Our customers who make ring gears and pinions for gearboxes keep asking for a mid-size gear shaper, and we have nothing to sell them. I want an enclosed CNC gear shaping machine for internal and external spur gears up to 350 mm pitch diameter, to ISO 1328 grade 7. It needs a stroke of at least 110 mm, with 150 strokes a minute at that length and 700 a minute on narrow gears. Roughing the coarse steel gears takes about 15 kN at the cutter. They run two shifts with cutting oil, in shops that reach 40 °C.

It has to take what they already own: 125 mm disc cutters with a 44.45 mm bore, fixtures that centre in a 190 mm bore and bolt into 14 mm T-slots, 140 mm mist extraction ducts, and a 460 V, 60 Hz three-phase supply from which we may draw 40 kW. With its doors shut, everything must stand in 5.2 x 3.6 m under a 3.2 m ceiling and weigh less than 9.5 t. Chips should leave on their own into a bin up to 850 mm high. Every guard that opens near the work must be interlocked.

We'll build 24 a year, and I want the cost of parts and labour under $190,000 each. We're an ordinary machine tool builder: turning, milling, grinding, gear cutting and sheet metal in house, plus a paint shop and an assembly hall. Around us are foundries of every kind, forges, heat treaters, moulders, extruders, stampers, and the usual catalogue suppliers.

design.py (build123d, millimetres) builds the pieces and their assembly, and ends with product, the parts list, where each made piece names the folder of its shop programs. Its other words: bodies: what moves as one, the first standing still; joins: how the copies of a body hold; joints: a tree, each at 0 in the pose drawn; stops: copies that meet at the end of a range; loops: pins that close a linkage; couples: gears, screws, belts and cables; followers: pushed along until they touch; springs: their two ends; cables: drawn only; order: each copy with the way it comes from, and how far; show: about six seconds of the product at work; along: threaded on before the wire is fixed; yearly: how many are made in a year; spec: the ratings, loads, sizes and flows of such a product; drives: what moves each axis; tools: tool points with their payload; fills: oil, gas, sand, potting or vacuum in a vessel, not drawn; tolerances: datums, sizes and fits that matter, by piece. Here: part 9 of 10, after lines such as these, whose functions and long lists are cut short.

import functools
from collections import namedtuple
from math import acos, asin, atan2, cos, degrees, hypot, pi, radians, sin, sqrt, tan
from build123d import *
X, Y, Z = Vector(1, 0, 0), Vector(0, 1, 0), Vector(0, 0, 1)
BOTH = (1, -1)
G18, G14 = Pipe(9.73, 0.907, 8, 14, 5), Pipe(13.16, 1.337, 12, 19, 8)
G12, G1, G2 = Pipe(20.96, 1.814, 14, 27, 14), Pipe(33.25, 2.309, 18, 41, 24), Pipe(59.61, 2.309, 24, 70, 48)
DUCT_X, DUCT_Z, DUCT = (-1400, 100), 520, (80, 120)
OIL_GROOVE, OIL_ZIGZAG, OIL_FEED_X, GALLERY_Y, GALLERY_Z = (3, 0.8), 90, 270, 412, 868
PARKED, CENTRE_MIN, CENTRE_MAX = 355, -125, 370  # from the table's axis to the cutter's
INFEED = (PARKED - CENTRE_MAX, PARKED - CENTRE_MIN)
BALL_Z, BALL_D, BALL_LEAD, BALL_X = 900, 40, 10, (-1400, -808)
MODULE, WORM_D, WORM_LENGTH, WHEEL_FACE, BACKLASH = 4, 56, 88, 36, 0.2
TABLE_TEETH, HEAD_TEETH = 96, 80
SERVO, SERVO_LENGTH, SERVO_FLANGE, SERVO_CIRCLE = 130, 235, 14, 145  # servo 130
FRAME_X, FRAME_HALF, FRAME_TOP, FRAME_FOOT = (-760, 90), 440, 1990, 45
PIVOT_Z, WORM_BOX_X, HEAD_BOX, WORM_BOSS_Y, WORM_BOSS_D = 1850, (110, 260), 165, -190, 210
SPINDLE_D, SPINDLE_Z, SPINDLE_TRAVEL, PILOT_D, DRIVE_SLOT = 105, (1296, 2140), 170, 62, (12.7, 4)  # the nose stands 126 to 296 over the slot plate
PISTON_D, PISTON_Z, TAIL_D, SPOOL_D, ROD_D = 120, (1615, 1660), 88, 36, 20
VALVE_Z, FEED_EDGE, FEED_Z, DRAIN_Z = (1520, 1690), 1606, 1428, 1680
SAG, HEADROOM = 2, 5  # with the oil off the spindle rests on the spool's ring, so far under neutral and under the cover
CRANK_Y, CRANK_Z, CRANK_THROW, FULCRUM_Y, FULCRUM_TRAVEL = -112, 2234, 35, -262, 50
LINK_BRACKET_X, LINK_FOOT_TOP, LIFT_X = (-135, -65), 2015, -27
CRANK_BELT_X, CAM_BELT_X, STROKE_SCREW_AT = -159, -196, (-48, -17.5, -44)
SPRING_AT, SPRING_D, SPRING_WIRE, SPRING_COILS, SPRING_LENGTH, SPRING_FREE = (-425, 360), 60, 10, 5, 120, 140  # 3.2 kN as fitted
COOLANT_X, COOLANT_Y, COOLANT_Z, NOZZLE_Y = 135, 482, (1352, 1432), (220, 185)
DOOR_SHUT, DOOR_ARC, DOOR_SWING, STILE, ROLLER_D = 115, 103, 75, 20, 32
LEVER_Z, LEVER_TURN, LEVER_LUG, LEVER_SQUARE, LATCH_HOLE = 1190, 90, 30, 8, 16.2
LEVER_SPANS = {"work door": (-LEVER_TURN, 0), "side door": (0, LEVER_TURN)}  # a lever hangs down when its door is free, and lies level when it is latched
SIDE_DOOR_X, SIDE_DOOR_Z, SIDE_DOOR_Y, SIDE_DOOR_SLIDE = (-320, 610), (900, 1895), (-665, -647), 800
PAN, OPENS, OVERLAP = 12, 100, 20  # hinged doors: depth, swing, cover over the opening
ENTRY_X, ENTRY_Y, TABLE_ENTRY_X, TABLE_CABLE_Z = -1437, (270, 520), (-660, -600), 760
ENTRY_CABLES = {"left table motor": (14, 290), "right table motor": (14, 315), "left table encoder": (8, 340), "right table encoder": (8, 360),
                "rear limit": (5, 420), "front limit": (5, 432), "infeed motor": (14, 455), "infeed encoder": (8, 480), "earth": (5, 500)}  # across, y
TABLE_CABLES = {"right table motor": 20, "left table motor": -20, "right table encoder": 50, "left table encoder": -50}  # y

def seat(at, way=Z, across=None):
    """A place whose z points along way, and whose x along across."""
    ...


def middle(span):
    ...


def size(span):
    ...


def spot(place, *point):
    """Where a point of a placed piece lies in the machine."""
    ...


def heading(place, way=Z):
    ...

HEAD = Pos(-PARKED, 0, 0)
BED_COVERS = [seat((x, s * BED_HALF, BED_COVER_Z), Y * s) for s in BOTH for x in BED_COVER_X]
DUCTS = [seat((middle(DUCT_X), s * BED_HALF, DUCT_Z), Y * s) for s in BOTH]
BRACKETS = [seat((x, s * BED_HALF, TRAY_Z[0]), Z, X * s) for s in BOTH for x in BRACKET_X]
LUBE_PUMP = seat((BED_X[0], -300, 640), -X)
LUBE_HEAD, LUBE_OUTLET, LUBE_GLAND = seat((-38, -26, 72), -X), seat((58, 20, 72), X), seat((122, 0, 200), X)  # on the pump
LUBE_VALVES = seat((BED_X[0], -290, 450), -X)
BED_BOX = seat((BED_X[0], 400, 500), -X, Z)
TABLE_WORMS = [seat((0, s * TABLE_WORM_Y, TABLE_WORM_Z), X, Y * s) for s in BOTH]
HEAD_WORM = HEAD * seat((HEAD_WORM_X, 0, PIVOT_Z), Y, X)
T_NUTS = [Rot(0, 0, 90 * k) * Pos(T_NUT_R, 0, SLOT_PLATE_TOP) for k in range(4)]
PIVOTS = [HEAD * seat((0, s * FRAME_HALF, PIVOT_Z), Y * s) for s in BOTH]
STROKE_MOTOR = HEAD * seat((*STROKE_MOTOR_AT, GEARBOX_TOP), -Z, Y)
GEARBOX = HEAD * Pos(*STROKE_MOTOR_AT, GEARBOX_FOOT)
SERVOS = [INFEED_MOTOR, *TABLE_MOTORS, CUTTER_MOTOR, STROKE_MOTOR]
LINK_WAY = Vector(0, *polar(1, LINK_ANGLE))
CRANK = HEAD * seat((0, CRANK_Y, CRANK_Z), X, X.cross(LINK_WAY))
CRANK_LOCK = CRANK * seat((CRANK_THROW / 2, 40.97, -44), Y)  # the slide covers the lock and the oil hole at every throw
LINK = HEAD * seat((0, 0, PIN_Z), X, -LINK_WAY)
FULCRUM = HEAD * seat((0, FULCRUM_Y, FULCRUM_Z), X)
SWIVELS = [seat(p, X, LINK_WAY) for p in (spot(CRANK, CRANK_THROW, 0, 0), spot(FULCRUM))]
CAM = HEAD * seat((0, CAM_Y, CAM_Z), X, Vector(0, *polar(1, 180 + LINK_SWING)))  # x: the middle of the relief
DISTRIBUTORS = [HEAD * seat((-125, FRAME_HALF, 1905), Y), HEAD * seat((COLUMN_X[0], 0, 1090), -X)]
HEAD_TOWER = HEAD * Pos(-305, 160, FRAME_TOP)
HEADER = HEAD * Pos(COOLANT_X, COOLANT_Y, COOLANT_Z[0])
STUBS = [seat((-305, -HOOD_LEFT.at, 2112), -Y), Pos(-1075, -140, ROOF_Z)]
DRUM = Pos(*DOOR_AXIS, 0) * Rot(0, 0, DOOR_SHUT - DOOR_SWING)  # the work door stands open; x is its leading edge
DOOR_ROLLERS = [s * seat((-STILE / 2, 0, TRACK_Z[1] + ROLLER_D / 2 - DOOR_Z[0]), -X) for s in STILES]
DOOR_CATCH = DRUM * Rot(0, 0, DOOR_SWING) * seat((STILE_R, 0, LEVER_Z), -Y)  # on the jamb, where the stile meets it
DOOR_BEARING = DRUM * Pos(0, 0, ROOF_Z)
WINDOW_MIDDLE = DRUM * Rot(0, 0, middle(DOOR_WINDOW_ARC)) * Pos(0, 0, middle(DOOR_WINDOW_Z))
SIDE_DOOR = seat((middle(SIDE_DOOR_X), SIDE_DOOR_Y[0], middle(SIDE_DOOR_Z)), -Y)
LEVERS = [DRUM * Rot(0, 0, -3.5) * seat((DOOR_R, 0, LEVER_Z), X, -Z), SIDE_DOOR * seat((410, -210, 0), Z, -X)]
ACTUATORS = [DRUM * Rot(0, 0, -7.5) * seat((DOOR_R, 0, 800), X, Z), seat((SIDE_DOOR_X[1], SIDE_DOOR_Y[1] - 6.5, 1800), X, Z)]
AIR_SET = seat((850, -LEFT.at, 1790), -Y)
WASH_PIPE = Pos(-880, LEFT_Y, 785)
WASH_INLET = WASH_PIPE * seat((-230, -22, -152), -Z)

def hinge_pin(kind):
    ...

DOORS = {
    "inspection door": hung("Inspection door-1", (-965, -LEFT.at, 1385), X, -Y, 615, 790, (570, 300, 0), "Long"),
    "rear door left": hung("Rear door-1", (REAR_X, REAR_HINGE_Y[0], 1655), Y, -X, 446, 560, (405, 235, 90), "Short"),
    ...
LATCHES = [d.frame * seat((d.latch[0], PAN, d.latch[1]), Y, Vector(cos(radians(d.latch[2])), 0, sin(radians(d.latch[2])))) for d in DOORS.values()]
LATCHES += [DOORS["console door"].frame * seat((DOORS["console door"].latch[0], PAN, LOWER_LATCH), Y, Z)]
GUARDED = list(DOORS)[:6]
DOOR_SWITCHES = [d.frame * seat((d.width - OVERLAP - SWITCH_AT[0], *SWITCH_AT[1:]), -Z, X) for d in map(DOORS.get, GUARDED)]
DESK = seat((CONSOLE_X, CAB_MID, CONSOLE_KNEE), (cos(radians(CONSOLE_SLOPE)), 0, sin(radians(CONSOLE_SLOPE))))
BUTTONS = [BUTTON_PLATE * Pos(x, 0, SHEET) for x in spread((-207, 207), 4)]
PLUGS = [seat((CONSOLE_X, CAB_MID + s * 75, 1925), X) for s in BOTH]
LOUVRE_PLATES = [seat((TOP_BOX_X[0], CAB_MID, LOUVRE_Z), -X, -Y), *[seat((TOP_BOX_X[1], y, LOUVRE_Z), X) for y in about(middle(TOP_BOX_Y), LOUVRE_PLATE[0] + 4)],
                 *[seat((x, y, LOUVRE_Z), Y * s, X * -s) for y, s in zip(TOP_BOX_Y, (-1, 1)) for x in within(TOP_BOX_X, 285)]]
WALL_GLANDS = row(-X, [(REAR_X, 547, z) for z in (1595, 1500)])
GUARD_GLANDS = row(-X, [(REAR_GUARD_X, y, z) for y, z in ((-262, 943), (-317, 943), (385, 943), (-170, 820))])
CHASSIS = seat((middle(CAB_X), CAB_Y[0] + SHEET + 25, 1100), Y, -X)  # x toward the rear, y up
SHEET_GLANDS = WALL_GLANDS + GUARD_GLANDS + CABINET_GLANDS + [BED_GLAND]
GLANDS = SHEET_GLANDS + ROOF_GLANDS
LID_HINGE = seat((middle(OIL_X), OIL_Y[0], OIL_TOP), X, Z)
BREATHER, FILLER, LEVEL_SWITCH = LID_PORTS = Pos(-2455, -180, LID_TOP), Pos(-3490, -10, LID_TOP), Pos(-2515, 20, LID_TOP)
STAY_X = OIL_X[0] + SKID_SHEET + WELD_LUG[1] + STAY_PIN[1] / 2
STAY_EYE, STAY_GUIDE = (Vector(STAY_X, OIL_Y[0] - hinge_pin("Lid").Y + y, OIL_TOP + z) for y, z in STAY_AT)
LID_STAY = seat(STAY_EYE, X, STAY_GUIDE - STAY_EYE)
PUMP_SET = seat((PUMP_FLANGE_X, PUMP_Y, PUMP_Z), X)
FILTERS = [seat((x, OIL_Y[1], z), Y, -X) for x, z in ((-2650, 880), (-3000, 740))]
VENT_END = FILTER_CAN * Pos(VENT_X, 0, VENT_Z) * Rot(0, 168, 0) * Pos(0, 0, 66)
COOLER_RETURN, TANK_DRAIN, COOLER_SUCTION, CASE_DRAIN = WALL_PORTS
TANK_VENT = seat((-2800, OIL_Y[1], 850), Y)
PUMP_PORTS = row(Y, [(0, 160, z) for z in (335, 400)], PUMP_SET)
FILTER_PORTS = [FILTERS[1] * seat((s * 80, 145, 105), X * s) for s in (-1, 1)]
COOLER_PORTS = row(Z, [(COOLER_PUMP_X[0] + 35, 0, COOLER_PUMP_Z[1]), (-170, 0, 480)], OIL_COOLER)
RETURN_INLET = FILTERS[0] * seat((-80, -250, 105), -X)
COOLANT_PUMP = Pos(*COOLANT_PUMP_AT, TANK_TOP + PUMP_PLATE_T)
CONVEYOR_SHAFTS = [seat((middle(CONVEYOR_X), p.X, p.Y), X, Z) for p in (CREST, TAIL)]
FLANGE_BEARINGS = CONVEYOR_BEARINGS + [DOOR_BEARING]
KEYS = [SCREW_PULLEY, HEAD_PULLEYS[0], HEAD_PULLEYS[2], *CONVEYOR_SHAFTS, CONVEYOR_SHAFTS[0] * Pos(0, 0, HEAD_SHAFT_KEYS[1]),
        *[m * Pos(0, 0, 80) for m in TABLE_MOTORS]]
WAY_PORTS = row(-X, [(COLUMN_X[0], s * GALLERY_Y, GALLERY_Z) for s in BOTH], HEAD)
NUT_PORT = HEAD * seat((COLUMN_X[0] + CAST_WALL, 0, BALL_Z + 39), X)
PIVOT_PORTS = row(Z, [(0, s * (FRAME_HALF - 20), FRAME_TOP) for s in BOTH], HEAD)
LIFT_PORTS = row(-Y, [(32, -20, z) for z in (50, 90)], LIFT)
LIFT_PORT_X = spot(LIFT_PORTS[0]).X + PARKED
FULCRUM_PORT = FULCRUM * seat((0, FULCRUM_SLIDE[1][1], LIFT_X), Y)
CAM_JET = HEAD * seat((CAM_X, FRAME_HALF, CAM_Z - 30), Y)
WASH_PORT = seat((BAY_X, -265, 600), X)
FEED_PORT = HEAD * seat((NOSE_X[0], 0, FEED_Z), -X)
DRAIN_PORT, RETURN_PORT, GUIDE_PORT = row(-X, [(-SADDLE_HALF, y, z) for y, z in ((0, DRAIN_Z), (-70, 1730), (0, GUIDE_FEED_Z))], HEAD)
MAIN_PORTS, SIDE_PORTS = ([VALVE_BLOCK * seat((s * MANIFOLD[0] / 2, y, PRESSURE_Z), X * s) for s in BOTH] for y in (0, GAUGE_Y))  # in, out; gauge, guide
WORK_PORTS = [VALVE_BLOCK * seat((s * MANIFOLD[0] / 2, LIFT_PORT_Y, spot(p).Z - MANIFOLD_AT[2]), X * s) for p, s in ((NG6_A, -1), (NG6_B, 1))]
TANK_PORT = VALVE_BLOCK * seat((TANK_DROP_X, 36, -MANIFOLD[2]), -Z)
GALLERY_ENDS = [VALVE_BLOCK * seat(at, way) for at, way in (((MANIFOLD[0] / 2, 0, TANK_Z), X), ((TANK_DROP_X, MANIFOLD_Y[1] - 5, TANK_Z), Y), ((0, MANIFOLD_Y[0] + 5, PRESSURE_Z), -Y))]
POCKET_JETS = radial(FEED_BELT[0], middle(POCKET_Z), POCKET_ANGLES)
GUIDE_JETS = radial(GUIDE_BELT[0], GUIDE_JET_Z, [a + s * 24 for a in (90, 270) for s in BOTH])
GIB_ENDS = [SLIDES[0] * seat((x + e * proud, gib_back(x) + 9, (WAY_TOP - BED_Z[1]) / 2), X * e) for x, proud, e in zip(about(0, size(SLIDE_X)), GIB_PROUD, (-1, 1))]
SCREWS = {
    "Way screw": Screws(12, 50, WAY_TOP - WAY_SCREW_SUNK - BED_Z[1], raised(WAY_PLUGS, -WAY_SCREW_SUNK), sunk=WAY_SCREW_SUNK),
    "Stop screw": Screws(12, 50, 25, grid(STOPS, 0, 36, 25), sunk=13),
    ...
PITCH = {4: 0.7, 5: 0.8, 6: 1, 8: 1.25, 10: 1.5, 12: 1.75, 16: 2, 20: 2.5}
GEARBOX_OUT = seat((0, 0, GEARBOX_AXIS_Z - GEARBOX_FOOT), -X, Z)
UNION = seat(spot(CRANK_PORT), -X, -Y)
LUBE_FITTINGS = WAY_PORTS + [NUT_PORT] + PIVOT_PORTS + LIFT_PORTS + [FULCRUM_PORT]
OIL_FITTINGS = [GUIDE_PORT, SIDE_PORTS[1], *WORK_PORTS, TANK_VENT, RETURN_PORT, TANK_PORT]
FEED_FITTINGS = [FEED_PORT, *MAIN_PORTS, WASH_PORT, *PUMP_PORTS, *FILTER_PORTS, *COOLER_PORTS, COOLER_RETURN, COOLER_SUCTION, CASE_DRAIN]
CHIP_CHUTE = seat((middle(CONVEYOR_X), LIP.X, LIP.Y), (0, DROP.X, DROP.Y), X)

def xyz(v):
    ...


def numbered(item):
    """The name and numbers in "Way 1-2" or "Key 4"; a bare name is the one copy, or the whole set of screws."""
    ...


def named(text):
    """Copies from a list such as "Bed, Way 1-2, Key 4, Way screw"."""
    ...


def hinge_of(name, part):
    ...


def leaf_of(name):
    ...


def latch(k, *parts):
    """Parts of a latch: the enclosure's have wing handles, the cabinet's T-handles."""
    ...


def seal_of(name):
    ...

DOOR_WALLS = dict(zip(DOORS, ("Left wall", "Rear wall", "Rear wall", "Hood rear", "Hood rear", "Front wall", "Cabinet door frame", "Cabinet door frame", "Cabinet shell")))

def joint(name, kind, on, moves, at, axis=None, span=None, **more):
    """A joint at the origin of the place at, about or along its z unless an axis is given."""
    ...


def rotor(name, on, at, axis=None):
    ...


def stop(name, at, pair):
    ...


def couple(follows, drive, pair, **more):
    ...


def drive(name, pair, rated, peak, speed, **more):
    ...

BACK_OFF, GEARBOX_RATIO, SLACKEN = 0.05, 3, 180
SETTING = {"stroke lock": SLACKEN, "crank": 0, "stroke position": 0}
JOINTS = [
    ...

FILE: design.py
    joint("stroke", "slide", "cutter wheel", "spindle", HEAD * Pos(0, 0, PISTON_Z[0]), Z, (-SPINDLE_TRAVEL - 1, HEADROOM)),
    joint("crank", "hinge", "column", "crank", CRANK * Pos(0, 0, middle(LINK_BRACKET_X)), -X, after={"stroke position": 0}),
    # The stroke's length is set by hand: slacken the lock and turn the screw. A turn takes 1 off the throw and 3.6 off the stroke.
    joint("stroke lock", "screw", "crank", "stroke lock", CRANK_LOCK, span=(0, SLACKEN), pitch=PITCH[12]),
    joint("stroke screw", "hinge", "crank", "stroke screw", CRANK * Pos(STROKE_SCREW_AT), heading(CRANK, X), (0, 360 * CRANK_THROW / PITCH[6]), after=SETTING),
    joint("stroke length", "slide", "crank", "crank slide", CRANK * Pos(CRANK_THROW, 0, STROKE_SCREW_AT[2]), heading(CRANK, X), (-CRANK_THROW, 0),
          after=SETTING, holds_by=named("Crank slide grub, Crank slide")),
    rotor("gearbox", "column", GEARBOX * GEARBOX_OUT),
    rotor("stroke motor", "column", STROKE_MOTOR),
    rotor("camshaft", "column", CAM, -X),
    joint("stroke position", "slide", "column", "fulcrum", FULCRUM, Z, (0, FULCRUM_TRAVEL), after={"crank": 0}),
    joint("spool", "slide", "saddle", "spool", HEAD * Pos(0, 0, FEED_EDGE), Z, (-SPINDLE_TRAVEL - 1, 1)),
    joint("link", "hinge", "spool", "link", LINK),
    joint("crank swivel", "slide", "link", "crank swivel", SWIVELS[0], LINK_WAY, (-60, 90)),
    joint("fulcrum swivel", "slide", "link", "fulcrum swivel", SWIVELS[1], LINK_WAY, (-10, 40)),
    joint("work door", "hinge", "bed", "work door", DOOR_BEARING, Z, (0, DOOR_SWING), holds_by="hand"),
    joint("side door", "slide", "bed", "side door", SIDE_DOOR, X, (-SIDE_DOOR_SLIDE, 0), holds_by="hand", after={"side door lever": LEVER_TURN}),
    joint("work door lever", "hinge", "work door", "work door lever", LEVERS[0], span=LEVER_SPANS["work door"], holds_by=named("Door lever 1, Lever rose 1"),
          after={"work door": DOOR_SWING}),
    joint("side door lever", "hinge", "side door", "side door lever", LEVERS[1], span=LEVER_SPANS["side door"], holds_by=named("Door lever 2, Lever rose 2")),
    *[joint(name, "hinge", "bed", name, d.frame * Pos(hinge_pin(d.hinge)), span=(0, OPENS), holds_by="hand", after={f"{name} latch": -90 if d.latch[2] > 0 else 90})
      for name, d in DOORS.items()],
    *[joint(f"{name} latch", "hinge", name, f"{name} latch", at, holds_by=named(f"{latch(k, 'tongue')}, {DOOR_WALLS[name]}")) for k, (name, at) in enumerate(zip(DOORS, LATCHES), 1)],
    joint("console door lower latch", "hinge", "console door", "console door lower latch", LATCHES[-1], holds_by="hand"),
    joint("oil tank lid", "hinge", "bed", "oil tank lid", LID_HINGE * Pos(hinge_pin("Lid")), span=(0, OPENS), holds_by=named("Lid stay, Stay pin 2")),
    joint("lid stay", "hinge", "oil tank lid", "lid stay", LID_STAY),
    rotor("oil pump", "bed", PUMP_SET),
    rotor("coolant pump", "bed", COOLANT_PUMP),
    rotor("conveyor head", "bed", CONVEYOR_SHAFTS[0]),
    rotor("conveyor tail", "bed", CONVEYOR_SHAFTS[1]),
]
STOP_PAIRS = [
    stop("infeed", INFEED[0], "Column, Infeed stop 1"), stop("infeed", INFEED[1], "Column, Infeed stop 2"),
    stop("stroke", -SPINDLE_TRAVEL - 1, "Cutter spindle, Stroke cylinder"), stop("stroke", HEADROOM, "Cutter spindle, Cylinder cover"),
    stop("stroke position", 0, "Lift rod, Lift cylinder"), stop("stroke position", FULCRUM_TRAVEL, "Lift rod, Lift cylinder"),
    stop("stroke length", 0, "Crank slide, Crank stop screw 1"), stop("stroke length", -CRANK_THROW, "Crank slide, Crank stop screw 2"),
    stop("stroke lock", 0, "Crank slide grub, Crank slide"),
    *[stop(f"{name} lever", end, f"Door lever {k}, Lever rose {k}") for k, (name, span) in enumerate(LEVER_SPANS.items(), 1) for end in span],
    stop("work door", 0, "Door stile 2, Door stop"), stop("work door", DOOR_SWING, "Door stile 1, Right wall"),
    stop("side door", 0, "Side door, Door rail 1"), stop("side door", -SIDE_DOOR_SLIDE, "Side door, Door rail 1"),
    *[stop(name, 0, f"{leaf_of(name)}, {DOOR_WALLS[name]}") for name in DOORS],
    *[stop(name, OPENS, f"{hinge_of(name, 'flap')}, {hinge_of(name, 'leaf')}") for name in DOORS],
    stop("guard door", 0, "Guard door, Guard door stop"), stop("guard door", OPENS, "Guard hinge flap, Guard hinge leaf"),
    stop("oil tank lid", 0, "Oil tank lid, Oil tank"), stop("oil tank lid", OPENS, "Lid stay, Stay pin 2"),
]
COUPLES = [
    couple("ball screw", "infeed", "Ball screw, Ball nut", ratio=-360 / BALL_LEAD, unit=True),
    couple("infeed motor", "ball screw", "Motor pulley, Screw pulley", belt="Infeed belt-1"),
    couple("right worm", "work rotation", "Table worm 1, Table wheel", ratio=TABLE_TEETH),
    couple("left worm", "work rotation", "Table worm 2, Table wheel", ratio=-TABLE_TEETH),
    couple("cutter worm", "cutter rotation", "Cutter worm, Cutter wheel", ratio=-HEAD_TEETH),
    couple("cutter motor", "cutter worm", "Cutter pulley 2, Cutter pulley 1", belt="Cutter belt-1"),
    couple("stroke length", "stroke screw", "Crank slide, Stroke screw", ratio=-PITCH[6] / 360),
    couple("gearbox", "crank", "Head pulley 2, Head pulley 1", belt="Crank belt-1"),
    couple("stroke motor", "gearbox", "Gearbox input, Gearbox output", ratio=GEARBOX_RATIO, unit=True),
    couple("camshaft", "gearbox", "Cam pulley, Head pulley 3", belt="Cam belt-1"),
    couple("conveyor tail", "conveyor head", "Sprocket 2, Sprocket 1", belt="Magnet chain-1"),
]
TORQUE, PEAK, RPM, BAR = 12, 35, 3000, 70  # servomotors, and the oil's pressure
WORM_YIELD = 0.6
THRUST = 2 * 2 * pi * 0.9 / BALL_LEAD * 1000  # N at the column for each N m of the motor
CUT_FORCE = BAR / 10 * pi / 4 * (SPINDLE_D ** 2 - TAIL_D ** 2)
LIFT_FORCE = BAR / 10 * pi / 4 * (25 ** 2 - 12 ** 2)
DRIVES = [
    drive("infeed", "Servo case 1, Servo shaft 1", TORQUE * THRUST, PEAK * THRUST, 2000 / 60, brake=True),
    drive("work rotation", "Servo case 2, Servo shaft 2", TORQUE * TABLE_TEETH * WORM_YIELD, PEAK * TABLE_TEETH * WORM_YIELD, 6 * RPM / TABLE_TEETH, brake=True),
    drive("cutter rotation", "Servo case 4, Servo shaft 4", TORQUE * HEAD_TEETH * WORM_YIELD, PEAK * HEAD_TEETH * WORM_YIELD, 6 * RPM / HEAD_TEETH, brake=True),
    drive("crank", "Servo case 5, Servo shaft 5", TORQUE * GEARBOX_RATIO * 0.9, PEAK * GEARBOX_RATIO * 0.9, 6 * 800, brake=True),
    # A stroke takes 5.2 cm3 of oil for each mm: the pump gives 67 m/min at the cutter, which is 170 strokes a minute of 125, 280 of 75 or 800 of 26.
    drive("stroke", "Stroke cylinder, Cutter spindle", CUT_FORCE, CUT_FORCE, 1000),
    drive("stroke position", "Lift cylinder, Lift rod", LIFT_FORCE, LIFT_FORCE, 32, brake=True),  # a restrictor in each line sets the speed
    drive("oil pump", "Pump motor, Pump motor shaft", 81, 200, 6 * 1760),
    drive("coolant pump", "Coolant pump, Coolant pump rotor", 2, 5, 6 * 3450),
    drive("conveyor head", "Gearmotor, Gearmotor output", 75, 150, 6 * 28),
]


# ================================================================ Order of assembly
def put(text, *path, **more):
    """One step; path is the way out from the piece's place."""
    way = {"from": xyz(path[0].normalized()), "travel": round(path[0].length, 1)} if len(path) == 1 else {"path": [xyz(v) for v in path]} if path else {}
    return [{"put": [text] if text[0] == "@" else named(text), **way, **more}]


def fit(text, places, travel):
    """Copies that come along the z of their places: a step for each direction."""
    steps = {}
    for copy, place in zip(named(text), places):
        steps.setdefault(tuple(xyz(heading(place) * (travel / abs(travel)))), []).append(copy)
    return [{"put": copies, "from": list(way), "travel": abs(travel)} for way, copies in steps.items()]


def fasten(text):
    steps = []
    for item in text.split(", "):
        name, numbers = numbered(item)
        s = SCREWS[name]
        steps += fit(item, [s.places[k - 1] for k in numbers], s.length + s.sunk + 5)
    return steps


def aside(name, steps, *path, **more):
    """Built apart, then put in as one."""
    return [{"group": name, "steps": steps}] + put("@" + name, *path, **more)


def bearing(kind, k, *path):
    return put(f"{kind} bearing inner {k}, {kind} bearing outer {k}", *path)


def servo(k, *path):
    return put(f"Servo case {k}, Servo encoder {k}, Servo shaft {k}", *path)


def keyed(k):
    return put(f"Key {k}", heading(KEYS[k - 1], X) * 15)


def flanged(k, travel=60):
    return put(f"Flange bearing {k}, Bearing insert {k}", heading(FLANGE_BEARINGS[k - 1]) * travel)


def glands(first, last):
    return fit(f"Conduit gland {first}-{last}", GLANDS[first - 1:], 50) + fit(f"Gland nut {first}-{min(last, len(SHEET_GLANDS))}", GLANDS[first - 1:], -80)


def singly(name):
    return fasten(", ".join(f"{name} {k + 1}" for k in range(len(SCREWS[name].places))))


def latch_steps(k):
    out = heading(LATCHES[k - 1]) * 100
    return put(latch(k, "body", "handle"), out) + put(latch(k, "nut"), -out) + put(latch(k, "tongue"), -out)


def hang(name, *fittings):
    k, out = list(DOORS).index(name) + 1, heading(DOORS[name].frame, Y) * 100
    tab = magnet = switch = []
    if name in GUARDED:
        tab, magnet = put(f"Switch tab {k}", -out / 4), put(f"Door interlock magnet {k}", -out)
        switch = put(f"Door interlock switch {k}", heading(DOOR_SWITCHES[k - 1]) * 30, -out / 4)
    leaf = (put(leaf_of(name)) + put(f"{hinge_of(name, 'leaf')}, {hinge_of(name, 'flap')}", -out)
            + latch_steps(k) + magnet + list(fittings) + put(seal_of(name), -out))
    return tab + aside(name, leaf, heading(LATCHES[k - 1], X) * -14, out) + fasten(f"{name} hinge screw") + switch


def lever_steps(k):
    out = heading(LEVERS[k - 1]) * 60
    return put(f"Lever rose {k}, Door lever {k}", out) + put(f"Latch nut {len(LATCHES) + k}", -out) + put(f"Door hook {k}", -out) + fasten(f"Hook screw {k}")


def glaze(window):
    return put(f"{window} gasket", Y * 100) + put(window, Y * 100) + put(f"{window} frame", Y * 100) + fasten(f"{window} screw")


def with_rings(piece, rings, way):
    """A piece on the bench, with its O-rings rolled on along way."""
    return put(piece) + [step for copy in named(rings) for step in put(" ".join(copy.split("-")), way)]


def table_worm_steps(k):
    at = TABLE_WORMS[k - 1]
    return (put(f"Table worm {k}", X * 600, lead=pi * MODULE, at=xyz(spot(at))) + bearing("Worm", 2 * k - 1, X * -150) + bearing("Worm", 2 * k, X * 150)
            + put(f"Worm shim {k}", X * 150) + aside(f"worm cap {k}", with_rings(f"Worm cap {k}", f"Cap O ring {k}", X * -20), X * 150)
            + aside(f"lantern {k}", with_rings(f"Motor lantern {k}", f"Cap O ring {k + 3}, Shaft seal {k}", X * 30), X * -150)
            + put(f"Key {6 + k}", heading(KEYS[5 + k], X) * 8, X * -150) + put(f"Coupling {k}", X * -150) + servo(k + 1, X * -100))


UP = Z * 1500
TABLE_STEPS = (
    put("Table housing")
    + aside("table spindle", put("Table spindle") + put("Table wheel", Z * -100) + fasten("Table wheel screw") + bearing("Table", 1, Z * 100), Z * 300)
    + fasten("Table bearing screw") + table_worm_steps(1) + table_worm_steps(2) + fasten("Table cap screw, Table motor screw")
    + fit("Coupling grub", SCREWS["Coupling grub"].places, 56) + put("Oil plug 1-2, Oil window", X * 60))
BED_STEPS = (
    put("Bed") + put("Levelling nut 1-8", Z * 100) + put("Levelling screw 1-8", Z * 150) + put("Levelling pad 1-8", Z * -30)
    + put("Drain plug 2-5", Z * -40) + put("Feed fitting 4", X * 50) + put("Way 1-2", Z * 100) + fasten("Way screw") + put("Way plug 1-16", Z * 20) + fit("Bed cover 1-4", BED_COVERS, 100) + fasten("Bed cover screw")
    + aside("table unit", TABLE_STEPS, Z * 500) + fasten("Housing screw") + put("Dowel 1-2", Z * 300)
    + put("Table apron", Z * 200) + fasten("Apron screw") + put("Table seal", Z * 100)
    + put("Table drive cover", Z * 200) + fasten("Drive cover screw") + put("Table cable entry", Z * 100) + put("Table", Z * 200) + fasten("Table screw")
    + put("Table riser", Z * 100) + put("Slot plate", Z * 100) + fasten("Slot plate screw")
    + [step for k, t in enumerate(T_NUTS, 1) for step in put(f"T nut {k}", heading(t, X) * 200)]
    + aside("fixture", put("Fixture pot") + put("Dowel 7", Z * 100), Z * 100) + fasten("Fixture screw")
    + put("Ring gear", Z * 100) + put("Clamp strap 1-2", Z * 30) + fasten("Strap screw")
    + put("Infeed stop 2", Z * 500) + fasten("Stop screw 3-4") + put("Limit switch 1-2, Temperature probe 2", Z * 100) + fasten("Limit screw"))
INFEED_STEPS = (
    aside("column", put("Column") + put("Way liner 1-2", Z * -100) + put("Side liner, Gib", Z * -100) + fit("Gib washer 1-2", GIB_ENDS, 30) + fasten("Rear gib screw, Front gib screw")
          + put("Keeper 1-2", Z * -100) + fasten("Keeper screw") + put("Lube fitting 3", X * 20, Y * -200, X * -150), X * -1300)
    + [step for k, w in enumerate((-1, -1, 1, 1), 1) for piece in ("Way wiper", "Wiper plate") for step in put(f"{piece} {k}", X * (20 * w), Z * 600)]
    + fasten("Wiper screw") + put("Lube fitting 1-2, Temperature probe 1, Lube distributor 2", X * -100) + fasten("Distributor screw 3-4")
    + put("Gutter end 1-2", X * -50) + fasten("Gutter end screw") + put("Drain plug 6", X * -40) + put("Infeed stop 1", X * -200) + fasten("Stop screw 1-2")
    + put("Ball screw, Ball nut", X * -700) + fasten("Ball nut screw") + put("Screw cover", X * -300) + put("Thrust cap", X * -200)
    + bearing("Thrust", 1, X * -200) + bearing("Thrust", 2, X * -200) + put("Thrust nut", X * -200)
    + put("Infeed bracket", X * -400) + fasten("Infeed bracket screw") + put("Dowel 3-4", Z * 70) + singly("Thrust cap screw")
    + aside("infeed motor", put("Infeed motor plate") + servo(1, X * 100) + fasten("Infeed motor screw"), X * -400) + fasten("Infeed plate screw"))
SADDLE_STEPS = (
    put("Saddle") + fit("Pivot bush 1-2", PIVOTS, 100)
    + aside("cylinder", with_rings("Stroke cylinder", "Cylinder O ring 1-2", Z * 350) + fit("Restrictor 1-4", POCKET_JETS, 30) + put("Rod seal", Z * -60) + put("Rod wiper", Z * -60)
            + aside("spindle", put("Cutter spindle") + put("Piston seal", Z * 550) + aside("rod bush", with_rings("Rod bush", "Rod O ring", Z * 30), Z * 100), Z * 500)
            + aside("cylinder cover", with_rings("Cylinder cover", "Back up ring, Cover O ring", Z * -20), Z * 500) + fasten("Cylinder cover screw")
            + put("Guide key", X * 100) + put("Moving guide", Z * 300) + put("Guide nut", Z * 100), Z * -900)
    + fasten("Cylinder screw") + put("Thrust disc", Y * -450) + bearing("Worm", 6, Y * -450) + put("Cutter wheel", Z * 400)
    + put("Cutter worm", Y * -500, lead=pi * MODULE, at=xyz(spot(HEAD_WORM))) + bearing("Worm", 5, Y * -150) + put("Worm shim 3", Y * -150) + put("Worm shim 4", Y * -150)
    + aside("worm retainer", with_rings("Worm retainer", "Cap O ring 3", Y * 70) + put("Shaft seal 3", Y * -30), Y * -150) + fasten("Head cap screw, Worm thrust screw")
    + put("Oil plug 3, Gallery plug 1", X * 60)
    + aside("wheel ring", with_rings("Wheel ring", "Wheel O ring 2, Wheel O ring 1", Z * -120) + put("Hub seal", Z * 60), Z * 300) + fasten("Wheel ring screw")
    + aside("outer guide", with_rings("Outer guide", "Guide O ring 2, Guide O ring 1", Z * -270) + fit("Restrictor 5-8", GUIDE_JETS, 30), Z * 450) + fasten("Outer guide screw")
    + aside("spool", put("Spool") + put("Spool rod", Z * 40) + put("Spool ring", Z * -40) + put("Spool nut", Z * -40), Z * -1100) + put("Rod block", Z * 60)
    + put("Cutter motor plate", Y * -100) + fasten("Motor plate screw") + servo(4, Y * 70, X * -200) + fasten("Cutter motor screw")
    + keyed(2) + put("Cutter pulley 1-2", Y * -100) + fasten("Worm pulley grub, Cutter pulley grub") + put("Cutter belt", in_place="wound")
    + put("Pulley cover", Y * -100) + fasten("Pulley cover screw"))
LINKAGE_STEPS = (
    put("Link bracket") + put("Fulcrum rail, Fulcrum block", X * 100)
    + put("Rail screw 1", X * 50, aside={"Fulcrum block-1": [0, 0, 30]}) + put("Rail screw 2-3", X * 50, aside={"Fulcrum block-1": [0, 0, -14]})
    + bearing("Thrust", 3, X * -100) + put("Inner spacer, Outer spacer", X * -100) + bearing("Thrust", 4, X * -100)
    + aside("crank", put("Crankshaft") + put("Crank slide", heading(CRANK, X) * 100) + fasten("Crank stop screw, Stroke screw, Stroke screw keeper, Crank slide grub"), X * 200)
    + put("Thrust nut 2", X * -100) + put("Crank cap", X * -100) + fasten("Crank cap screw") + keyed(3) + put("Head pulley 1", X * -100) + fasten("Crank pulley grub")
    + aside("lift", put("Lift cylinder, Lift rod") + put("Fulcrum slide", Z * 50), X * 100) + fasten("Lift screw, Fulcrum screw") + put("Crank swivel, Swivel", X * 100)
    + put("Union rotor, Union housing", X * -30) + fasten("Swivel screw") + fit("Lube fitting 6-8", LUBE_FITTINGS[5:], 30))
MANIFOLD_STEPS = (
    put("Manifold") + fit("Gallery plug 2-4", GALLERY_ENDS, 30) + fit("Oil fitting 2-4", OIL_FITTINGS[1:], 30) + fit("Feed fitting 2-3", MAIN_PORTS, 40)
    + put("Oil fitting 7, Relief valve, Dump valve, Pressure transducer", Z * -50) + put("Pressure gauge", X * 60)
    + put("Lift valve", Y * 50) + fasten("Lift valve screw") + put("Accumulator", Z * 70))
HEAD_STEPS = (

    put("Head frame", Z * 300) + singly("Frame screw") + put("Dowel 5", Z * 90, Y * 100) + put("Dowel 6", Z * 90, Y * -100)
    + aside("spring", put("Back off spring") + put("Thrust disc 2", Z * 20), Z * 15, Y * -SPRING_AT[1], X * 900)
    + aside("camshaft", put("Camshaft") + put("Cam key 1-2", heading(CAM, X) * 15) + put("Cam pulley", X * 350) + fasten("Camshaft grub 1") + put("Back off cam", X * -100)
            + bearing("Cam", 1, X * -50) + bearing("Cam", 2, X * 100), X * 700)
    + put("Cam flange", X * 100) + fasten("Cam flange screw") + put("Shaft seal 4", X * 100) + put("Timing dial", X * 100) + fasten("Camshaft grub 2")
    + aside("saddle", SADDLE_STEPS, X * 1300) + fit("Pivot shim 1-2", PIVOTS, 350)
    + fit("Pivot shaft 1-2", PIVOTS, 350) + fasten("Pivot screw") + fit("Pivot cap 1-2", PIVOTS, 100) + fasten("Pivot cap screw")
    + aside("follower", put("Follower arm") + put("Cam follower stud, Cam follower", X * -80), Y * -180, X * -120, Z * 70, X * -600)
    + put("Follower screw", X * -140, Z * 70, X * -600) + put("Nut M16 10", Z * 30, X * 100, Y * 300) + put("Spring screw", Z * 65, X * 100, Y * 300) + put("Cam oil jet", Y * 120)
    + put("Feed fitting 1, Drain fitting, Oil fitting 6", X * -800) + put("Oil fitting 1", X * -300, Z * -100, X * -500)
    + aside("linkage", LINKAGE_STEPS, Y * -500) + fasten("Link bracket screw") + aside("link", put("Link") + put("Link bush", X * 20), LINK_WAY * -400) + put("Link pin", X * 100) + put("Lube fitting 4-5", Z * 30)
    + put("Gearbox shim", Z * 400) + aside("gearbox", put("Gearbox case, Gearbox input, Gearbox output") + put("Head pulley 2", X * -150)
            + put("Head pulley 3", X * -100) + fasten("Gearbox pulley grub"), Z * 400)
    + servo(5, Z * 300) + fasten("Stroke motor screw") + put("Crank belt", in_place="wound") + put("Cam belt", in_place="wound")
    + aside("guide guard", put("Guide guard") + put("Guide guard lid", Z * 50) + put("Guard door stop", X * -50) + put("Guard door", X * 50)
            + put("Guard hinge leaf, Guard hinge flap", X * 50) + put("Guard knob", X * 20), Z * 500) + fasten("Guard screw")
    + aside("linkage cover", put("Linkage cover") + put("Linkage cover side", X * 50) + put("Linkage cover lid", Z * 50) + put("Angle foot 1-3", X * -50), Z * 500)
    + fasten("Cover foot screw")
    + put("Head terminal box", Z * 500) + fasten("Tower screw") + put("Head cover", Y * 200) + fasten("Head cover screw") + put("Knurled knob 1-2", Y * 200)
    + put("Back cover", X * -500) + fasten("Back cover screw") + put("Grommet 1-4", X * -30) + aside("manifold", MANIFOLD_STEPS, Y * 200) + put("Lube distributor 1", Y * 200)
    + fasten("Manifold screw, Distributor screw 1-2")
    + put("Pipe clamp 1-2", Y * 200) + aside("coolant header", put("Coolant header") + put("Coolant nozzle 1-2", Y * -30), Z * 20, Y * 700)
    + put("Pipe clamp cap 1-2", Z * 15, Y * 200) + fasten("Pipe clamp screw") + put("Spanner peg 1-2", Y * 40)
    + aside("adapter", with_rings("Cutter adapter", "Adapter O ring", Z * 30) + put("Drive key", X * 50) + fasten("Drive key screw"), Z * -32, X * 900)
    + put("Adapter screw", Z * -117, X * 900)
    + [step for name in ("Shaper cutter", "Cutter nut") for step in put(name, Z * -40, Y * -110, Z * 48, X * 900)])
HOOD_STEPS = (
    put("Roof") + put("Lifting pad 1-4, Long rib, Short roof rib", Z * -50) + fasten("Roof plug")
    + put("Hood left", Y * -100) + put("Hood rear", X * -100) + put("Hood front", X * 100) + put("Hood right", heading(DRUM * Rot(0, 0, DOOR_SWING), X) * 200)
    + put("Hood cheek", Y * 200) + hang("hood hatch left") + hang("hood hatch right") + fit("Stub flange 1-2", STUBS, 50) + fit("Mist stub 1-2", STUBS, 50) + fasten("Stub screw")
    + put("Weld lug 1-2", Y * 100) + put("Work lamp", Y * 100) + fasten("Lamp screw") + flanged(4) + put("Nut plate 4", Z * -50) + fasten("Door bearing screw"))
WORK_DOOR_STEPS = (
    put("Work door") + put("Door stile 1-2", Z * -1300) + put("Work door top", Z * 100) + put("Work door sector", Z * 100) + put("Work door pin", Z * -100)
    + [step for layer in ("Window bar gasket 1-2", "Work window gasket 1-2", "Work door window") for step in put(layer, heading(WINDOW_MIDDLE, X) * -800)]
    + aside("window frame", put("Work window frame 1") + put("Window bar 1-2", Z * 100) + put("Work window frame 2", Z * 100), heading(WINDOW_MIDDLE, X) * -800)
    + fasten("Door window screw") + fit("Work door actuator", ACTUATORS, 50) + fasten("Actuator screw 1-2")
    + lever_steps(1)
    + [step for k, at in enumerate(DOOR_ROLLERS, 1) for step in put(f"Roller stud {k}, Roller {k}", heading(at) * 100)])
ENCLOSURE_STEPS = (
    fit("Cable duct 1-2", DUCTS, 100) + fasten("Duct screw")
    + [step for k, at in enumerate(BRACKETS, 1) for step in put(f"Tray bracket {k}", heading(at, Y) * 150) + put(f"Bracket gusset {k}", heading(at, Y) * 150)]
    + fasten("Bracket screw") + put("Drain pipe", X * -100) + put("Lube pump", X * -300) + fasten("Lube pump screw")
    + put("Lube valves, Bed terminal box", X * -300) + fasten("Lube valve screw, Bed box screw, Earth screw")
    + aside("tray", put("Splash tray") + put("Door track, Door stop", Z * 200) + put("Work door interlock", Y * 100) + fasten("Work interlock screw"), X * 2000)
    + fasten("Tray screw")
    + aside("rear wall", put("Rear wall") + put("Rear guard", X * -100) + put("Earth stud 4", X * 50) + put("Guard cable entry", Z * -50)
            + glands(1, 6) + hang("rear door left") + hang("rear door right"), X * -300)
    + put("Hose curtain", X * -200) + put("Curtain clamp", X * -200) + fasten("Curtain screw")
    + aside("front wall", put("Front wall") + hang("front door"), UP) + fasten("Front wall screw") + put("Right wall", UP) + fasten("Right wall screw")
    + fit("Door stop 2", [DOOR_CATCH], -10)
    + aside("left wall", put("Left wall") + put("Door rail 1", Y * 100)
            + aside("side door", put("Side door") + glaze("Side window") + put("Side door actuator", X * 50) + fasten("Actuator screw 3-4"), Z * 20, Y * 100)
            + put("Door rail 2", Z * 20, Y * 100) + fasten("Door rail screw") + put("Door stop 3", Y * 50) + lever_steps(2)
            + hang("inspection door", *glaze("Inspection window"), *put("Door pull", Y * -100), *fasten("Pull screw"))
            + put("Side door interlock", X * 30, Y * 100) + fasten("Side interlock screw"), UP)
    + fasten("Left wall screw, Corner screw") + aside("work door", WORK_DOOR_STEPS, Z * 2100)
    + aside("hood", HOOD_STEPS, Z * 1000) + fasten("Hood screw, Insert grub 4")
    + put("Air set, Wash pipe", Y * -150) + fasten("Air set screw, Wash pipe screw")
    + keyed(1) + put("Screw pulley, Motor pulley", X * -100) + fasten("Screw pulley grub, Motor pulley grub") + put("Infeed belt", in_place="wound")
    + put("Belt guard", X * -200) + fasten("Belt guard screw"))
CABINET_STEPS = (
    put("Cabinet floor") + put("Foot 1-4", Z * -50) + put("Cabinet shell", Z * 100) + put("Cabinet chassis", Y * 700)
    + aside("cabinet roof", put("Cabinet roof") + put("Weld nut M12 1-4", Z * -50) + put("Earth stud 8", Z * 50), Z * 100)
    + put("Earth stud 1", Y * 700) + put("Closed weld nut 17-20", X * 30, Y * 700) + glands(7, len(GLANDS))
    + put("Cabinet mullion", Y * 100) + put("Cabinet door frame", Y * 100) + put("Console shell", X * 100) + put("Console side 1", Y * -50) + put("Console side 2", Y * 50)
    + put("Servo amplifier 1-5, Controller", Y * 700) + fasten("Amplifier screw")
    + put("Power switchgear, Contactor row, Control switchgear, Input output row, Terminal row 1-2", Y * 700) + fasten("Gear rail screw")
    + put("Wire duct 1-3", Y * 320, X * -60, Y * 400) + put("Wire duct 4-6", Y * 320, X * 60, Y * 400)
    + put("Standoff 1-6", Y * 700) + put("Interface board", Y * 700) + put("Wire duct screw, Board screw", Y * 700)
    + put("Display, Screen, Display keys", X * 300) + fasten("Display screw")
    + put("Operator panel, Operator keys, Emergency stop button, Emergency stop collar, Pulse handwheel", heading(DESK) * 150) + fasten("Operator panel screw")
    + aside("buttons", put("Button plate") + put("Push button 1-2, Selector switch 1-2", heading(DESK) * 80) + fit("Bezel 1-4", BUTTONS, 50)
            + fit("Button nut 1-4", BUTTONS, -80), heading(DESK) * 150) + fasten("Button plate screw")
    + fit("Blanking plug 1-2", PLUGS, 100) + fit("Button nut 5-6", PLUGS, -50)
    + put("Heat exchanger, Wireway arm", X * -100) + fasten("Exchanger screw, Arm screw")
    + put("Transformer", Z * 100) + fasten("Transformer screw")
    + aside("transformer box", put("Transformer box") + put("Transformer box side 1", Y * -50) + put("Transformer box side 2", Y * 50) + put("Angle foot 4", X * -50)
            + put("Angle foot 5", X * 50) + put("Earth stud 7", X * 30, Z * -100) + fit("Louvre plate 1-7", LOUVRE_PLATES, 80) + fasten("Louvre screw"), Z * 500)
    + fasten("Top box screw") + put("Eye bolt 1-4, Beacon", Z * 500) + put("Nut M16 1-2", Z * -120, X * 40, Y * 700) + put("Nut M16 3-4", Z * -120, X * -40, Y * 700)
    + put("Nut M16 5", Z * -80, Y * 700) + hang("console door", *latch_steps(len(LATCHES)), *put("Earth stud 6", X * -50))
    + hang("cabinet door front", *put("Earth stud 2, Weld nut M6 5-8, Long rib 2-3", Y * -50), *put("Chiller", Y * 100), *fasten("Chiller screw"))
    + hang("cabinet door rear", *put("Earth stud 3, Weld nut M6 9-12", Y * -50), *put("Door blank", Y * 100), *put("Isolator", Y * 100), *fasten("Door blank screw, Isolator screw")))
POWER_UNIT_STEPS = (
    put("Skid") + put("Foot 5-8, Skid bearer 1-2, Closed weld nut 13-16", Z * -50) + put("Oil tank, Lifting pad 5-8", Z * 100) + put("Oil baffle", Z * 1000)
    + aside("tank back", put("Oil tank back") + put("Weld lug 4, Weld nut M12 5-6", X * 50), Z * 1000)
    + aside("tank front", put("Oil tank front") + put("Closed weld nut 5-12", X * -50) + put("Earth stud 5", X * 50), Z * 1000)
    + aside("tank wall", put("Oil tank wall") + put("Closed weld nut 1-4, Tank socket 4-7", Y * -50) + put("Return pipe", Y * -50), Z * 1000)
    + put("Lid hinge leaf, Lid hinge flap", Y * -100) + put("Sight gauge", X * -200) + put("Pump terminal box", X * 300) + put("Pressure filter", Y * 800)
    + aside("return filter", with_rings("Return filter", "Cap O ring 6", Y * -10), Y * 800)
    + put("Hollow screw 1-2", X * -60) + fasten("Oil box screw, Filter screw") + put("Drain plug, Oil fitting 5", Y * 50) + fit("Drain fitting 2", [RETURN_INLET], 50)
    + aside("pump set", put("Pump motor, Pump motor shaft") + put("Pump coupling", X * 100) + fasten("Pump coupling grub") + put("Oil pump, Oil pump shaft", X * 200)
            + fasten("Pump screw") + put("Nut M16 6, Nut M16 9", X * -26, Y * 100) + put("Nut M16 7-8", X * -26, Y * -100), Z * 50, Y * 600) + fasten("Pump motor screw")
    + aside("suction line", with_rings("Suction line", "Cover O ring 2", X * -60), X * 400)
    + fasten("Suction screw") + put("Suction strainer", X * -380, Y * 40, Z * 800) + put("Oil cooler", Z * 1200) + fasten("Cooler screw")
    + fit("Feed fitting 5-13", FEED_FITTINGS[4:], 40)
    + aside("oil tank lid", put("Oil tank lid") + put("Tank socket 1-3, Weld lug 3", Z * -50) + put("Lid seal", Z * -50) + put("Lid stay", Z * -50)
            + put("Stay pin 1", X * -25, Z * -50), Z * 450)
    + fasten("Lid hinge screw") + put("Stay pin 2", X * 40, Vector(spot(FILLER).X - STAY_X - 37, spot(FILLER).Y - STAY_GUIDE.Y), Z * 200) + put("Breather, Filler cap, Level switch", Z * 300))
CONVEYOR_STEPS = (
    put("Conveyor side 1") + put("Conveyor belly, Upper track 1, Lower track 1", X * 200) + aside("chain guide", put("Conveyor tie 2") + put("Chain guide", X * 100), X * 200)
    + aside("drive side", put("Conveyor side 2") + put("Weld nut M6 1-4, Upper track 2, Lower track 2", X * -50), X * 200)
    + put("Conveyor post 1", X * -50) + put("Conveyor post 2", X * 50) + put("Conveyor tie 1", Y * -300) + put("Conveyor brace 1", X * -100) + put("Conveyor brace 2", X * 100)
    + put("Nut plate 1-3, Sprocket 1-2", Z * 200)
    + aside("head shaft", put("Head shaft") + keyed(4), X * 300) + aside("tail shaft", put("Tail shaft") + keyed(5), X * 300)
    + flanged(1) + flanged(2) + flanged(3) + fasten("Conveyor bearing screw, Head sprocket grub, Tail sprocket grub, Insert grub 1-3") + put("Magnet chain", in_place="wound")
    + aside("slider", put("Conveyor slider") + put("Slider cleat 1-3", X * -50) + put("Slider cleat 4-6", X * 50) + fit("Chip chute", [CHIP_CHUTE], 100), Z * 500)
    + fasten("Slider screw") + keyed(6) + put("Gearmotor, Gearmotor output", X * 150) + fasten("Gearmotor screw"))
COOLANT_STEPS = (
    put("Coolant tank") + put("Coolant sump", Y * 100) + put("Coolant screen", Z * 250) + put("Pump plate", Z * 100) + aside("conveyor", CONVEYOR_STEPS, UP)
    + put("Tread bearer 1-3", Z * 100) + put("Tread plate", Z * 100) + fasten("Tread screw") + put("Coolant pump, Coolant pump rotor", Z * 300) + fasten("Coolant pump screw"))
ORDER = (BED_STEPS + INFEED_STEPS + HEAD_STEPS + ENCLOSURE_STEPS + aside("cabinet", CABINET_STEPS, Y * 500) + put("Wireway", (X + Y) * -300) + fasten("Wireway screw")
         + aside("power unit", POWER_UNIT_STEPS, X * -500) + aside("coolant unit", COOLANT_STEPS, Y * -1300))

# ================================================================ Hoses and cables
def line(d, start, *bends, end, finish="black rubber"):
    """A line out of one port, through bends, into another. A port is a place or (body, place), a bend (x, y, z) or (body, x, y, z)."""
    (first, a), (last, b) = (p if isinstance(p, tuple) else ("bed", p) for p in (start, end))
    bodies = [first, *[p[0] if len(p) == 4 else "bed" for p in bends], last]
    points = [spot(a), *[Vector(p[-3:]) for p in bends], spot(b)]
    ways = [heading(a), *[((q - p).normalized() + (r - q).normalized()).normalized() for p, q, r in zip(points, points[1:], points[2:])], -heading(b)]
    return {"d": d, "finish": finish, "through": [[body, xyz(p), xyz(w)] for body, p, w in zip(bodies, points, ways)]}


def laid(d, start, *corners, end, finish="black rubber"):
    """A fixed cable that runs straight from corner to corner, and turns each at three diameters."""
    points = [spot(start), *map(Vector, corners), spot(end)]
    run = [(points[0], points[1] - points[0])]
    for p, q, r in zip(points, points[1:], points[2:]):
        bend = 3.2 * d * tan(radians((q - p).get_angle(r - q) / 2))
        run += [(q - (q - p).normalized() * bend, q - p), (q + (r - q).normalized() * bend, r - q)]
    return {"d": d, "finish": finish, "through": [["bed", xyz(p), xyz(way.normalized())] for p, way in run + [(points[-1], points[-1] - points[-2])]]}


def onward(cable, *corners, end):
    """A hanging cable, laid on from where it enters a duct."""
    return cable | {"through": cable["through"] + laid(cable["d"], Pos(*cable["through"][-1][1]), *corners, end=end)["through"][1:]}


def panel_wire(d, *points, finish="black rubber"):
    """A cable through points of (x, y, height) over the cabinet's chassis; a height holds until another is given."""
    heights = [next(p[2] for p in points[k::-1] if len(p) == 3) for k in range(len(points))]
    first, *corners, last = (CHASSIS * Pos(*p[:2], z) for p, z in zip(points, heights))
    return laid(d, first, *map(spot, corners), end=last, finish=finish)


def to_terminal(x, y, side, height):
    """The corners down the cabinet's side and under the terminals, and the terminal at x."""
    return [spot(CHASSIS, side, y, height), spot(CHASSIS, x, y, 30)], CHASSIS * Pos(x, -635 if 120 < x < 300 or x < -440 else -625, 30)


def field_wire(d, start, *corners, x, y):
    """From where it enters the cabinet to its terminal."""
    last = spot(CHASSIS.inverse(), *corners[-1])
    below, terminal = to_terminal(x, y, last.X, last.Z)
    return laid(d, start, *corners, *below, end=terminal)


def bed_wire(name, start, *corners, finish="black rubber"):
    """From inside the rear guard down through its cable entry to the bed's terminal box."""
    d, y = ENTRY_CABLES[name]
    return laid(d, start, *corners, (ENTRY_X, y, corners[-1][2]), end=Pos(ENTRY_X, y, spot(BED_BOX).Z + 150), finish=finish)


def table_wire(name, k, lane, height):
    encoder = "encoder" in name
    (x, _, z), y, low = spot(plug(k, encoder)), TABLE_CABLES[name], TABLE_CABLE_Z + 14 * encoder
    return bed_wire(name, plug(k, encoder), (x, y, z), (x if encoder else -580, y, TABLE_CABLE_Z), (-700, y, TABLE_CABLE_Z), (-800, lane - 60, low), (-1100, lane, low),
                    (-1280, lane, low), (-1375, lane, height), (ENTRY_X, lane, height))


def mouth(place, z=38):
    return place * Pos(0, 0, z)


def behind(gland):
    return gland * seat((0, 0, -12), -Z)


def through(gland, z=38):
    """Where a cable from behind a gland goes on in the conduit."""
    return mouth(gland, z) * Rot(180, 0, 0)


def switch_wire(k, *corners):
    """From a door's switch round behind the edge of its opening, and along the rear wall to the gland."""
    at, (x, _, z) = DOOR_SWITCHES[k], corners[-1]
    return laid(4, mouth(at, 14), *[spot(at, *p) for p in ((0, 0, 30), (0, 4.5, 55), (0, 4.5, 80), (36, 4.5, 80))], *corners,
                (x, 692, z), (x, 692, 1500), (-1360, 547, 1500), end=through(WALL_GLANDS[1]), finish=YELLOW)


def plug(k, encoder=False):
    return SERVOS[k - 1] * seat((92, 0, -SERVO_LENGTH - 22) if encoder else (95, 0, -205), X)


def union(port, pipe, body="column"):
    """The end of the fitting in a port."""
    return body, mouth(port, 2.2 * pipe.length)


def outlet(k, side, y):
    return "column", DISTRIBUTORS[k] * seat((side * 42, y, 15), X * side)


def riding(*points):
    """Bends that move with the column; x is counted from the cutter's axis."""
    return [("column", x - PARKED, y, z) for x, y, z in points]


def under(box, length, y, z=60):
    return box * seat((-length / 2, y, z), -X)


CONDUIT, CORD = "#4c4e50 plastic", "#b5ae98 plastic"
EARTH, BLUE, YELLOW = "#8fae2a plastic", "#27408b plastic", "#d8a521 plastic"
PUMP_HOSES, FILTER_HOSES, COOLER_HOSES = ([union(p, G1, "bed") for p in ports] for ports in (PUMP_PORTS, FILTER_PORTS, COOLER_PORTS))
MANIFOLD_IN, MANIFOLD_OUT = (union(p, G1) for p in MAIN_PORTS)
NYLON = "#d9d2b0 plastic"
TOWER_PORTS = [("column", HEAD_TOWER * seat((0, 140, z), Y)) for z in (120, 200, 280)]
TOWER_INLETS = [("column", HEAD_TOWER * seat((x, 140, z), Y)) for z in (50, 85) for x in (-40, 0, 40)]
# Each line from the enclosure to the column lies in a loop, which the infeed draws out.
HOSES = [
    # Stroke oil: pump, pressure filter, manifold, saddle; from the saddle's drain it falls through the return filter into the tank
    line(38, PUMP_HOSES[0], (-2660, 430, 760), (-2775, 270, 880), end=FILTER_HOSES[0]),
    line(38, FILTER_HOSES[1], (-3230, 330, 800), (-2900, 560, 660), (-2300, 560, 470), (-2000, 420, 560), (-1860, 330, 800), end=mouth(GUARD_GLANDS[2])),
    line(38, behind(GUARD_GLANDS[2]), (-1345, 510, 915), (-1180, 640, 810), (-940, 630, 810), ("column", -780, 580, 1060), ("column", -760, 560, 1440), end=MANIFOLD_IN),
    line(38, MANIFOLD_OUT, ("column", -1300, 300, 1470), ("column", -1115, 0, FEED_Z), end=union(FEED_PORT, G1, "saddle")),
    line(75, union(DRAIN_PORT, G2, "saddle"), ("column", -1000, 0, DRAIN_Z), ("column", -1135, 0, DRAIN_Z), ("column", -1280, -170, 1640), (-1300, -310, 1500),
         (-1310, -170, 1365), (-1345, 50, 1315), (-1425, 155, 1240), (-1513, 162, 1222), (-1744, 150, 1146), (-1961, 150, 1055), (-2180, 150, 849), (-2340, 170, 680), end=union(RETURN_INLET, G2, "bed")),
    line(14, FILTERS[0] * VENT_END, (-2790, 180, 970), (-2800, 178, 885), end=union(TANK_VENT, G14, "bed")),
    # The pump's case drains into the tank. The cooler draws from the return side of the baffle, and delivers to the suction side.
    line(28, PUMP_HOSES[1], (-2515, 320, 575), end=union(CASE_DRAIN, G1, "bed")),
    line(32, union(COOLER_SUCTION, G1, "bed"), (-3280, 440, 560), (-3215, 680, 440), end=COOLER_HOSES[0]),
    line(28, COOLER_HOSES[1], (-2850, 480, 780), end=union(COOLER_RETURN, G1, "bed")),
    # From the manifold: the guide's pockets, both sides of the lift cylinder, and the return of its three valves into the saddle's drain gallery
    line(14, union(SIDE_PORTS[1], G14), *riding((-860, 400, 1680), (-870, 220, 1820), (FRAME_X[0], 150, PIVOT_Z), (-480, 30, 1935)), end=union(GUIDE_PORT, G14, "saddle")),
    line(18, union(TANK_PORT, G14), *riding((-740, 570, 1410), (-880, 380, 1400), (-880, 190, 1540), (FRAME_X[0], 150, 1560), (-560, -60, 1570), (-400, -85, 1700)),
         end=union(RETURN_PORT, G14, "saddle")),
    line(11, union(WORK_PORTS[0], G14), *riding((-830, 540, 1720), (-800, 250, 2030), (-520, -300, 2040), (-160, -540, 2065), (-10, -505, 2065), (LIFT_PORT_X, -420, 2065)), end=union(LIFT_PORTS[0], G18)),
    line(11, union(WORK_PORTS[1], G14), *riding((-480, 580, 1720), (-500, 440, 2040), (-470, -280, 2080), (-160, -540, 2105), (-10, -505, 2105), (LIFT_PORT_X, -420, 2105)), end=union(LIFT_PORTS[1], G18)),
    # Way oil: from the rear guard to the column's distributor, and from there to both ways, the ball nut, and the head's distributor for the pivots, both swivels and the cam
    line(10, behind(GUARD_GLANDS[1]), (-1370, -460, 1020), (-1335, -440, 1230), *riding((-975, -120, 1255)), end=("column", DISTRIBUTORS[1] * seat((18, -38, 15), -Y))),
    *[line(4, outlet(1, s, 16), *riding((-945, s * 85, 1020), (-945, s * 110, 875), (-975, s * 340, GALLERY_Z)), end=union(port, G18), finish=NYLON)
      for s, port in zip(BOTH, WAY_PORTS)],
    line(4, outlet(1, -1, 0), *riding((-920, -135, 1060), (-840, -60, 970)), end=union(NUT_PORT, G18), finish=NYLON),
    line(4, outlet(1, 1, -16), *riding((-942, 100, 1200), (-935, 330, 1305), (-775, 400, 1560), (-770, 446, 1900), (-400, 450, 1921)), end=outlet(0, -1, -16), finish=NYLON),
    line(4, outlet(0, 1, -16), *riding((-50, 458, 1980), (-15, 440, 2045)), end=union(PIVOT_PORTS[0], G18), finish=NYLON),
    line(4, outlet(0, -1, 0), *riding((-330, 462, 1950), (-385, 450, 2000), (-400, 380, 2002), (-400, -380, 2000), (-250, -445, 2010), (-40, -440, 2035)), end=union(PIVOT_PORTS[1], G18), finish=NYLON),
    line(4, outlet(0, -1, 16), *riding((-340, 474, 1935), (-400, 458, 2005), (-415, 380, 2008), (-415, -380, 2004), (-250, -465, 2020), (-60, -490, 2135), (LIFT_PORT_X, -420, 2135),
                                       (-15, -365, 2190), (LIFT_X, -355, 2320), (LIFT_X, -305, 2375)), end=union(FULCRUM_PORT, G18, "fulcrum"), finish=NYLON),
    line(4, outlet(0, 1, 0), *riding((-60, 470, 1935), (-110, 480, 1962), (-340, 484, 1962), (-420, 460, 2008), (-430, 380, 2010), (-430, -380, 2006), (-250, -480, 2015), (-60, -505, 2122),
                                     (LIFT_PORT_X, -440, 2124), (LIFT_PORT_X, -405, 2124), (-40, -385, 2135), (-170, -380, 2170), (-212, -280, CRANK_Z)),
         end=("column", UNION * seat((24, 0, 37), X)), finish=NYLON),
    line(4, outlet(0, 1, 16), *riding((-70, 476, 1889), (-85, 488, 1865), (-130, 465, 1800), (-350, 462, 1785), (-425, 485, 1680), (-470, 495, 1545)), end=("column", mouth(CAM_JET, 22)), finish=NYLON),
    # Way oil from its pump by the valves to the rear guard
    line(26, mouth(GUARD_GLANDS[1]), (-1671, -317, 905), (-1790, -317, 800), (-1890, -310, 620), (-1815, -270, 424), (-1685, -250, 310), (-1520, -280, 310),
         end=LUBE_VALVES * seat((0, 45, 25), Y), finish=CONDUIT),
    line(16, LUBE_PUMP * LUBE_OUTLET, (-1540, -110, 590), (-1690, -70, 450), (-1680, -220, 235), (-1500, -330, 290), end=LUBE_VALVES * seat((-100, 45, 25), Y)),
    # Coolant: pump, wash pipe, header
    line(40, COOLANT_PUMP * Pos(-135, 0, 90), (-1075, -830, 470), end=WASH_INLET, finish=CONDUIT),
    line(35, WASH_PIPE * seat((-420, -22, -105), -X), (-1470, -640, 540), (-1620, -470, 473), (-1742, -450, 580), (-1799, -420, 750), (-1720, -230, 800),
         end=mouth(GUARD_GLANDS[3]), finish=CONDUIT),
    line(35, behind(GUARD_GLANDS[3]), (-1375, -260, 900), (-1375, -270, 1090), (-1375, -100, 1200), (-1360, 250, 1200), ("column", -1335, 420, 1300),
         ("column", -1180, COOLANT_Y, COOLANT_Z[0]), end=("column", HEADER * seat((-640, 0, 0), -X)), finish=CONDUIT),
    line(30, WASH_PIPE * seat((1480, -22, 0), X), (660, -705, 715), (640, -560, 610), (610, -360, 600), end=union(WASH_PORT, G1, "bed"), finish=CONDUIT),
    # Air, by way of the left duct
    onward(line(14, AIR_SET * seat((0, -130, 36), -Y), (830, -705, 1300), (760, -715, 800), (690, -660, 560), (540, -590, 660), (415, -590, 640),
                end=DUCTS[1] * seat((size(DUCT_X) / 2, 45, 25), X)), (-1545, -595, 565), (-1545, -490, 520), (-1445, -460, 470), end=LUBE_VALVES * Pos(-125, 0, 35)),
]
HEAD_DROP, HEAD_TERMINAL = to_terminal(485, -770, 670, 102.5)
